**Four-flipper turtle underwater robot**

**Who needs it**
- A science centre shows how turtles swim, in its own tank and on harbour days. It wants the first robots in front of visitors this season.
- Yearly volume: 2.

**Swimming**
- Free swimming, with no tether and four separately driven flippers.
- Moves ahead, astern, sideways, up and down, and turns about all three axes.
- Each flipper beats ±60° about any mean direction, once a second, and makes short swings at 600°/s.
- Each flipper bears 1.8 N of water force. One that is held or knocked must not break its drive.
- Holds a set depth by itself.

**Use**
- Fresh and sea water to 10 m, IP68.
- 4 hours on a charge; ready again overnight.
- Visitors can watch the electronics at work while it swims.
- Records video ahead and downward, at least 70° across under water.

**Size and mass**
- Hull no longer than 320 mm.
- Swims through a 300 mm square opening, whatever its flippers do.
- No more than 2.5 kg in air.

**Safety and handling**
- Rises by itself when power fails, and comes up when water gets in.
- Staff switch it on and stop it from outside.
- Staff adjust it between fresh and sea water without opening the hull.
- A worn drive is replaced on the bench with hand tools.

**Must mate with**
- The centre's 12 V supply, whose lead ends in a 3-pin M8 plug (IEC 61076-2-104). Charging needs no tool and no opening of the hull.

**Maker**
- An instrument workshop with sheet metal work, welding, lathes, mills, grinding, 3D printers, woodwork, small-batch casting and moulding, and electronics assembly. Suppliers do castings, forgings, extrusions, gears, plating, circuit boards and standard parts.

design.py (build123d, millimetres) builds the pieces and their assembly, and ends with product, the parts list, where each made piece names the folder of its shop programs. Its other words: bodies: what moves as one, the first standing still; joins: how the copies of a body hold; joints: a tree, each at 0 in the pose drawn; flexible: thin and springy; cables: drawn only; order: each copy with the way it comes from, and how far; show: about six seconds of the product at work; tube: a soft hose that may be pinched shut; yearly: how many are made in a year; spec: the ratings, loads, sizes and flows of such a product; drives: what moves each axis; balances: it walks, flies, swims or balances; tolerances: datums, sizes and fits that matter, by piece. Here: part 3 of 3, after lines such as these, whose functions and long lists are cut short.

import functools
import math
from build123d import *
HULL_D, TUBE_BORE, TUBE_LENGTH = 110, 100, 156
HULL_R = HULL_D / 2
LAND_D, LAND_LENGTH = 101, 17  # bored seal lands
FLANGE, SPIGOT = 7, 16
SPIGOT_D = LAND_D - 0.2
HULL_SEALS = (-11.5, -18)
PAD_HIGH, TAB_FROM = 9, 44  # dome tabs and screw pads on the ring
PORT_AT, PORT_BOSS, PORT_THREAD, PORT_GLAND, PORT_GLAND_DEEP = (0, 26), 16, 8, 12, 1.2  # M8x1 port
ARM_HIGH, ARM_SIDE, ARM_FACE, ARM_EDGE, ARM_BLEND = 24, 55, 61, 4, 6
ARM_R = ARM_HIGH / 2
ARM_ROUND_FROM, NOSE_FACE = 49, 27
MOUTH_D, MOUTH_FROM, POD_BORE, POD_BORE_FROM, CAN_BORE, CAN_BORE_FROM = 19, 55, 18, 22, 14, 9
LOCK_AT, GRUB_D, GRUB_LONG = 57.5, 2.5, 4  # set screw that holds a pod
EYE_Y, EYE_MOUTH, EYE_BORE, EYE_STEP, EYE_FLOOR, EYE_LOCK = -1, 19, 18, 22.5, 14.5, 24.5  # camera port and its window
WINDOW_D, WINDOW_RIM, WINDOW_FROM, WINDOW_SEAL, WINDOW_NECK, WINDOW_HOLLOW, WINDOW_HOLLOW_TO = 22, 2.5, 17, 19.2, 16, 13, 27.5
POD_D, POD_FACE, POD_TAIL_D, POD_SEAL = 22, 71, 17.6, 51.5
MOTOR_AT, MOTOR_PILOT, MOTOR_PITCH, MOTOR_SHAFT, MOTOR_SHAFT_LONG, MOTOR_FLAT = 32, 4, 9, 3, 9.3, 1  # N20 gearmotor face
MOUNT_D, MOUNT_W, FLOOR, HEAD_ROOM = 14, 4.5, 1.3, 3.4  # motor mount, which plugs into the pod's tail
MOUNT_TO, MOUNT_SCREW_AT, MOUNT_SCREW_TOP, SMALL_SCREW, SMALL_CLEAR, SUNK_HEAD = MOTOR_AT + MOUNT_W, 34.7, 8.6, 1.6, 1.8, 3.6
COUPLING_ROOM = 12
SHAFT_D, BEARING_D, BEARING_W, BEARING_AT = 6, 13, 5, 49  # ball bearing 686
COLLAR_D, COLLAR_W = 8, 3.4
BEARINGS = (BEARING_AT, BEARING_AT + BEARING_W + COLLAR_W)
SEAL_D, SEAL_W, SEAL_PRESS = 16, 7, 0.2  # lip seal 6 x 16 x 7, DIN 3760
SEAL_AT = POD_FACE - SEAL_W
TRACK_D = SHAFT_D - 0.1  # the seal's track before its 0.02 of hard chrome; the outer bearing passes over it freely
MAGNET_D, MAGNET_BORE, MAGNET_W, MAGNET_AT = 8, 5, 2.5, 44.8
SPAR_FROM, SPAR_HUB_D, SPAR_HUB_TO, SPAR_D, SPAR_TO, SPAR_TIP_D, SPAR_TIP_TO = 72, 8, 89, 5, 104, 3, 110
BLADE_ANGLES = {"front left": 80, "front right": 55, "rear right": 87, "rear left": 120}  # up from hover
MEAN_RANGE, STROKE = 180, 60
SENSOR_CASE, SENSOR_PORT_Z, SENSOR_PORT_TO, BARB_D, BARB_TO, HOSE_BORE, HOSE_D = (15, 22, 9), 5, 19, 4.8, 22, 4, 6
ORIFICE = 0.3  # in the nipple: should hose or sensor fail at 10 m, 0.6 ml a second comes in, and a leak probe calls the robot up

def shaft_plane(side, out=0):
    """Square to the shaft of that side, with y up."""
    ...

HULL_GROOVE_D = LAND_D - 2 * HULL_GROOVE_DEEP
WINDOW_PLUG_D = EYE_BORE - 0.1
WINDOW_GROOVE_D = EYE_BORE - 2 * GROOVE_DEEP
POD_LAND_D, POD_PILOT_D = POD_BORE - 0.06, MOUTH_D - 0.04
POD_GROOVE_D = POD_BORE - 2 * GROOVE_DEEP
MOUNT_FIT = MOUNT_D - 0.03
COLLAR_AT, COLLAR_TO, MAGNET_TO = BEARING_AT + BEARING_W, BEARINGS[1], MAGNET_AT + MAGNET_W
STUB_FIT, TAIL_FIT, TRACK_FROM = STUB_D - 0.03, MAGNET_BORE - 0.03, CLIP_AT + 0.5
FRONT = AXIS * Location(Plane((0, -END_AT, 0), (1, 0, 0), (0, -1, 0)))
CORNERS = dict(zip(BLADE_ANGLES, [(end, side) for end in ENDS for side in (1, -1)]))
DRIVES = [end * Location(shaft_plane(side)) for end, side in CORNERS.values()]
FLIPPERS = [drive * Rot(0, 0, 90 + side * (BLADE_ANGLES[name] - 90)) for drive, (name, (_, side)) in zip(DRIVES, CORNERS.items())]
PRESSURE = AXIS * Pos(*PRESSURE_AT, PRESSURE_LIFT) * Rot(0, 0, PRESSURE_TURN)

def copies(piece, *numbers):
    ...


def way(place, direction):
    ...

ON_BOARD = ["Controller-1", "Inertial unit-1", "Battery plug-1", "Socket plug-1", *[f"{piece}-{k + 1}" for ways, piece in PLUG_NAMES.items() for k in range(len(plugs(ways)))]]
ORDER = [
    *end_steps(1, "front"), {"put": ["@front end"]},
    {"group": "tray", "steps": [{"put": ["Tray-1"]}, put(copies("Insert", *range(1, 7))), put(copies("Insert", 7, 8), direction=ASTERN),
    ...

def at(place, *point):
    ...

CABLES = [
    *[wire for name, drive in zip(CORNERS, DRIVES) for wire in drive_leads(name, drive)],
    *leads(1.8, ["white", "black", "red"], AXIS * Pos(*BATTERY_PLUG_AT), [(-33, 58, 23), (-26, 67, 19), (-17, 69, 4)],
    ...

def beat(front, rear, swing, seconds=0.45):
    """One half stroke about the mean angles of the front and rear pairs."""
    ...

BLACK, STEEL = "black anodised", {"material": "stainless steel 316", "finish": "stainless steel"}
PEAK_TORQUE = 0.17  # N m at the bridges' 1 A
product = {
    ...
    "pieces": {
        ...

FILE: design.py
        "Spar screw, thread lock": {"bought": "ISO7045 M2.5x4", "material": "brass C360", "finish": "brass"},
        "Window set screw": {"bought": "ISO4026 M3x5", "material": "PA6", "finish": "black plastic"},
        **{name: {"bought": size, **STEEL} for name, size in {
            "Dome nut": "DIN1587 M4", "Lock nut": "ISO4032 M4", "Wave washer": "DIN137 M4", "Dowel": "half-length grooved pin ISO 8745 3x8", "Ballast washer": "ISO7089 M3",
            "Jack nut": "ISO4032 M4", "Trim stud, thread lock": "ISO4026 M4x25", "Trim nut": "ISO10511 M4", "Socket nut": "ISO4035 M8x1",
            "Socket lock nut": "ISO4035 M8x1", "Tray washer": "ISO7089 M3", "Encoder screw, thread lock": "ISO7045 M1.6x4",
            "Housing screw, thread lock": "ISO4762 M3x10", "Ballast screw": "ISO4762 M3x10", "Computer screw": "TAPPING 2.2x6.5",
            "Dome screw": "ISO7380 M3x8", "Tray screw": "ISO7380 M3x8", "Pillar screw": "ISO7380 M3x8", "Sensor screw": "ISO7380 M3x10",
            "Board screw": "ISO7380 M3x6", "Bar screw": "ISO7380 M3x6", "Pod set screw, thread lock": "ISO4026 M2.5x4"}.items()}},
    # Motor shaft, clutch, hub and disc turn with the flipper, but the disc slides by the offset of their axes, and the hub slips in an overload
    "bodies": {"hull": [], **{f"{name} flipper": [
        *[f"{piece}-{n}" for piece in ("Flipper blade", "Spar", "Root plate", "Spar screw, thread lock", "Flipper shaft", "Coupling hub", "Coupling disc", "Encoder magnet", "Gearmotor shaft",
                                       "Clutch sleeve", "Clutch washer", "Clutch spring", "Clutch nut, thread lock")],
        *copies("Bearing inner ring", 2 * n - 1, 2 * n)] for n, name in enumerate(CORNERS, 1)}},
    "joins": [
        *[[f"{a}-{n}", f"{b}-{n}", how] for n in (1, 2, 3, 4) for a, b, how in (
            ("Root plate", "Spar", "solder"), ("Flipper blade", "Spar", "overmould"), ("Flipper blade", "Root plate", "overmould"),
            ("Encoder magnet", "Flipper shaft", "glue"), ("Clutch sleeve", "Gearmotor shaft", "glue"), ("Lip seal", "Pod", "press"))],
        *[[f"Bearing inner ring-{k}", f"Flipper shaft-{(k + 1) // 2}", "press"] for k in range(1, 9)],
        *[[f"Dowel-{k}", f"End ring-{(k + 1) // 2}", "press"] for k in range(1, 5)],
        *[[f"Insert-{k}", "Tray-1", "press"] for k in range(1, 11)],  # knurled, and melted in with a hot iron
        *[[name, "Main board-1", "solder"] for name in ON_BOARD],  # only headers and socket strips are soldered; plugs and modules pull off them
        *[pair for n in (1, 2) for pair in ([f"Cable tie-{n}", f"End ring-{n}", "glue"], [f"Trim stud, thread lock-{n}", f"End ring-{n}", "glue"], [f"Hose clip-{n}", "Pressure hose-1", "clamp"])],
        ["Pressure hose-1", "Pressure sensor-1", "press"], ["Pressure hose-1", "Hose nipple-1", "press"],  # stretched over the barbs, under the clips
        *[[name, "Window-1", "glue"] for name in ("Camera-1", "Camera holder-1")], *[[name, "Camera holder-1", "glue"] for name in copies("Camera head", 1, 2)],
        ["Charger-1", "End ring-1", "glue"], ["Foam pad-1", "Battery bar-1", "glue"],
        *[[name, "Tray-1", "glue"] for name in ("Leak probe-1", "Leak probe-2", "Desiccant-1")]],
    # A positive angle lifts the blade from hover, where it points toward the hull's middle; a full stroke can be aimed anywhere round the shaft.
    "joints": [{"name": name, "type": "hinge", "on": "hull", "moves": f"{name} flipper", "at": list((drive * Pos(0, 0, POD_FACE)).position),
                "axis": way(drive, (0, 0, side)), "range": [s * (MEAN_RANGE + STROKE) - BLADE_ANGLES[name] for s in (-1, 1)]}
               for drive, (name, (_, side)) in zip(DRIVES, CORNERS.items())],
    # A full stroke at 1.1 Hz peaks at 415 deg/s and asks 0.045 N m r.m.s. of blade and seal. A swing at 600 deg/s asks 0.10 N m: 0.63 A and 6.3 V, or 6.5 V with bridge and shunt.
    "drives": [{"joint": name, "by": [f"Gearmotor-{n}", f"Gearmotor shaft-{n}"], "rated": 0.07, "peak": PEAK_TORQUE, "speed": 600, "brake": False} for n, name in enumerate(CORNERS, 1)],
    "balances": True,  # it swims; ashore it lies on a cushion
    "tolerances": {
        "Pod": {"general": "ISO 2768-mK", "datums": [[0, -(POD_D + MOUTH_D) / 4, ARM_FACE], [0, BEARING_D / 2, BEARINGS[0] + 2]],
                "features": [{"at": [0, BEARING_D / 2, BEARINGS[0] + 2], "size": "H7", "ra": 0.8},
                             {"at": [0, SEAL_D / 2, SEAL_AT + 3], "size": "H8", "ra": 1.6},
                             {"at": [MOUNT_D / 2, 0, MOUNT_TO - 2], "size": "H8", "position": 0.04},
                             {"at": [0, POD_LAND_D / 2, MOUTH_FROM - 1], "size": "h7"}, {"at": [0, POD_PILOT_D / 2, ARM_FACE - 2], "size": "h7"},
                             {"at": [0, POD_GROOVE_D / 2, POD_SEAL], "size": "h9", "ra": 1.6},
                             {"at": [0, -(BEARING_D + COUPLING_ROOM) / 4, BEARING_AT], "place": 0.05}, {"at": [0, -(MOUNT_D + COUPLING_ROOM) / 4, MOUNT_TO], "place": 0.05}]},
        "Motor mount": {"general": "ISO 2768-fH", "datums": [[0, -MOTOR_PITCH / 2, MOTOR_AT], [MOUNT_FIT / 2, 0, MOTOR_AT + 2]],
                        "features": [{"at": [MOUNT_FIT / 2, 0, MOTOR_AT + 2], "size": "h7"}, {"at": [MOTOR_PILOT / 2, 0, MOTOR_AT + 1], "size": "H7", "position": 0.02}]},
        "Flipper shaft": {"general": "ISO 2768-fH", "datums": [[0, (SHAFT_D + COLLAR_D) / 4, COLLAR_AT], [0, SHAFT_D / 2, BEARINGS[0] + 2]],
                          "features": [*[{"at": [0, SHAFT_D / 2, z + 2], "size": [0, 0.008], "ra": 0.4} for z in BEARINGS],
                                       {"at": [0, TRACK_D / 2, SEAL_AT + 4], "size": "h6", "ra": 0.4},
                                       {"at": [0, STUB_FIT / 2, SPAR_FROM + 4], "size": "h8"}, {"at": [0, TAIL_FIT / 2, MAGNET_AT + 1], "size": "h8"}]},
        "Drive housing": {"general": "ISO 2768-mK", "datums": [[0, ARM_R - 1, 0]],
                          "features": [*[{"at": list(shaft_plane(side, out).origin), "d": d, "size": "H8", "ra": 0.8} for side in (1, -1) for d, out in ((POD_BORE, POD_SEAL), (MOUTH_D, LOCK_AT))],
                                       *[{"at": [0, EYE_Y, z], "d": d, "size": "H8", "ra": 0.8} for d, z in ((EYE_BORE, WINDOW_SEAL), (EYE_MOUTH, EYE_LOCK))]]},
        "Window": {"general": "ISO 2768-mK", "datums": [[0, (WINDOW_D + EYE_MOUTH) / 4, NOSE_FACE]],
                   "features": [{"at": [0, d / 2, z], "size": "h10"} for d, z in ((WINDOW_PLUG_D, WINDOW_SEAL + 2), (WINDOW_GROOVE_D, WINDOW_SEAL), (EYE_MOUTH - 0.1, NOSE_FACE - 0.4))]},
        "End ring": {"general": "ISO 2768-mK", "datums": [[0, HULL_R - 2, -FLANGE]],
                     "features": [{"at": [0, SPIGOT_D / 2, -FLANGE - 1], "size": "h8"}, *[{"at": [0, HULL_GROOVE_D / 2, z], "size": "h9", "ra": 1.6} for z in HULL_SEALS]]},
        "Hull tube": {"general": "ISO 2768-mK", "datums": [[0, HULL_R - 2, 0]],
                      "features": [{"at": [0, LAND_D / 2, z], "size": "H10", "ra": 0.8} for z in (LAND_LENGTH / 2, TUBE_LENGTH - LAND_LENGTH / 2)]}},
    "order": ORDER,
    "cables": CABLES,
    "show": [*[beat(0, 180, s * 30) for s in (1, -1, 1, -1, 1)],  # swims ahead
             *[beat(90, 90, s * STROKE) for s in (1, -1, 1, -1)],  # dives
             beat(0, 0, 32, 0.75), beat(0, 0, -32), beat(0, 0, 32),  # hovers
             {"move": {name: 0 for name in CORNERS}, "seconds": 0.6}],
    "spec": {"grams": 2050,
             "volts": 7.4, "watts": 6, "run_hours": 4, "ip": 68, "depth_m": 10,
             "flows": [{"of": "water", "bar": 1, "in": list(at(FRONT, *PORT_AT, PAD_HIGH + 3.75)), "out": list(at(PRESSURE, 0, 4 - SENSOR_PORT_TO, SENSOR_PORT_Z)), "bore": ORIFICE}],
             "loads": [*[{"on": f"Spar-{n}", "newtons": 1.8, "way": way(flipper, (0, 1, 0))} for n, flipper in enumerate(FLIPPERS, 1)],
                       *[{"joint": name, "newton_metres": PEAK_TORQUE} for name in CORNERS]]},
}
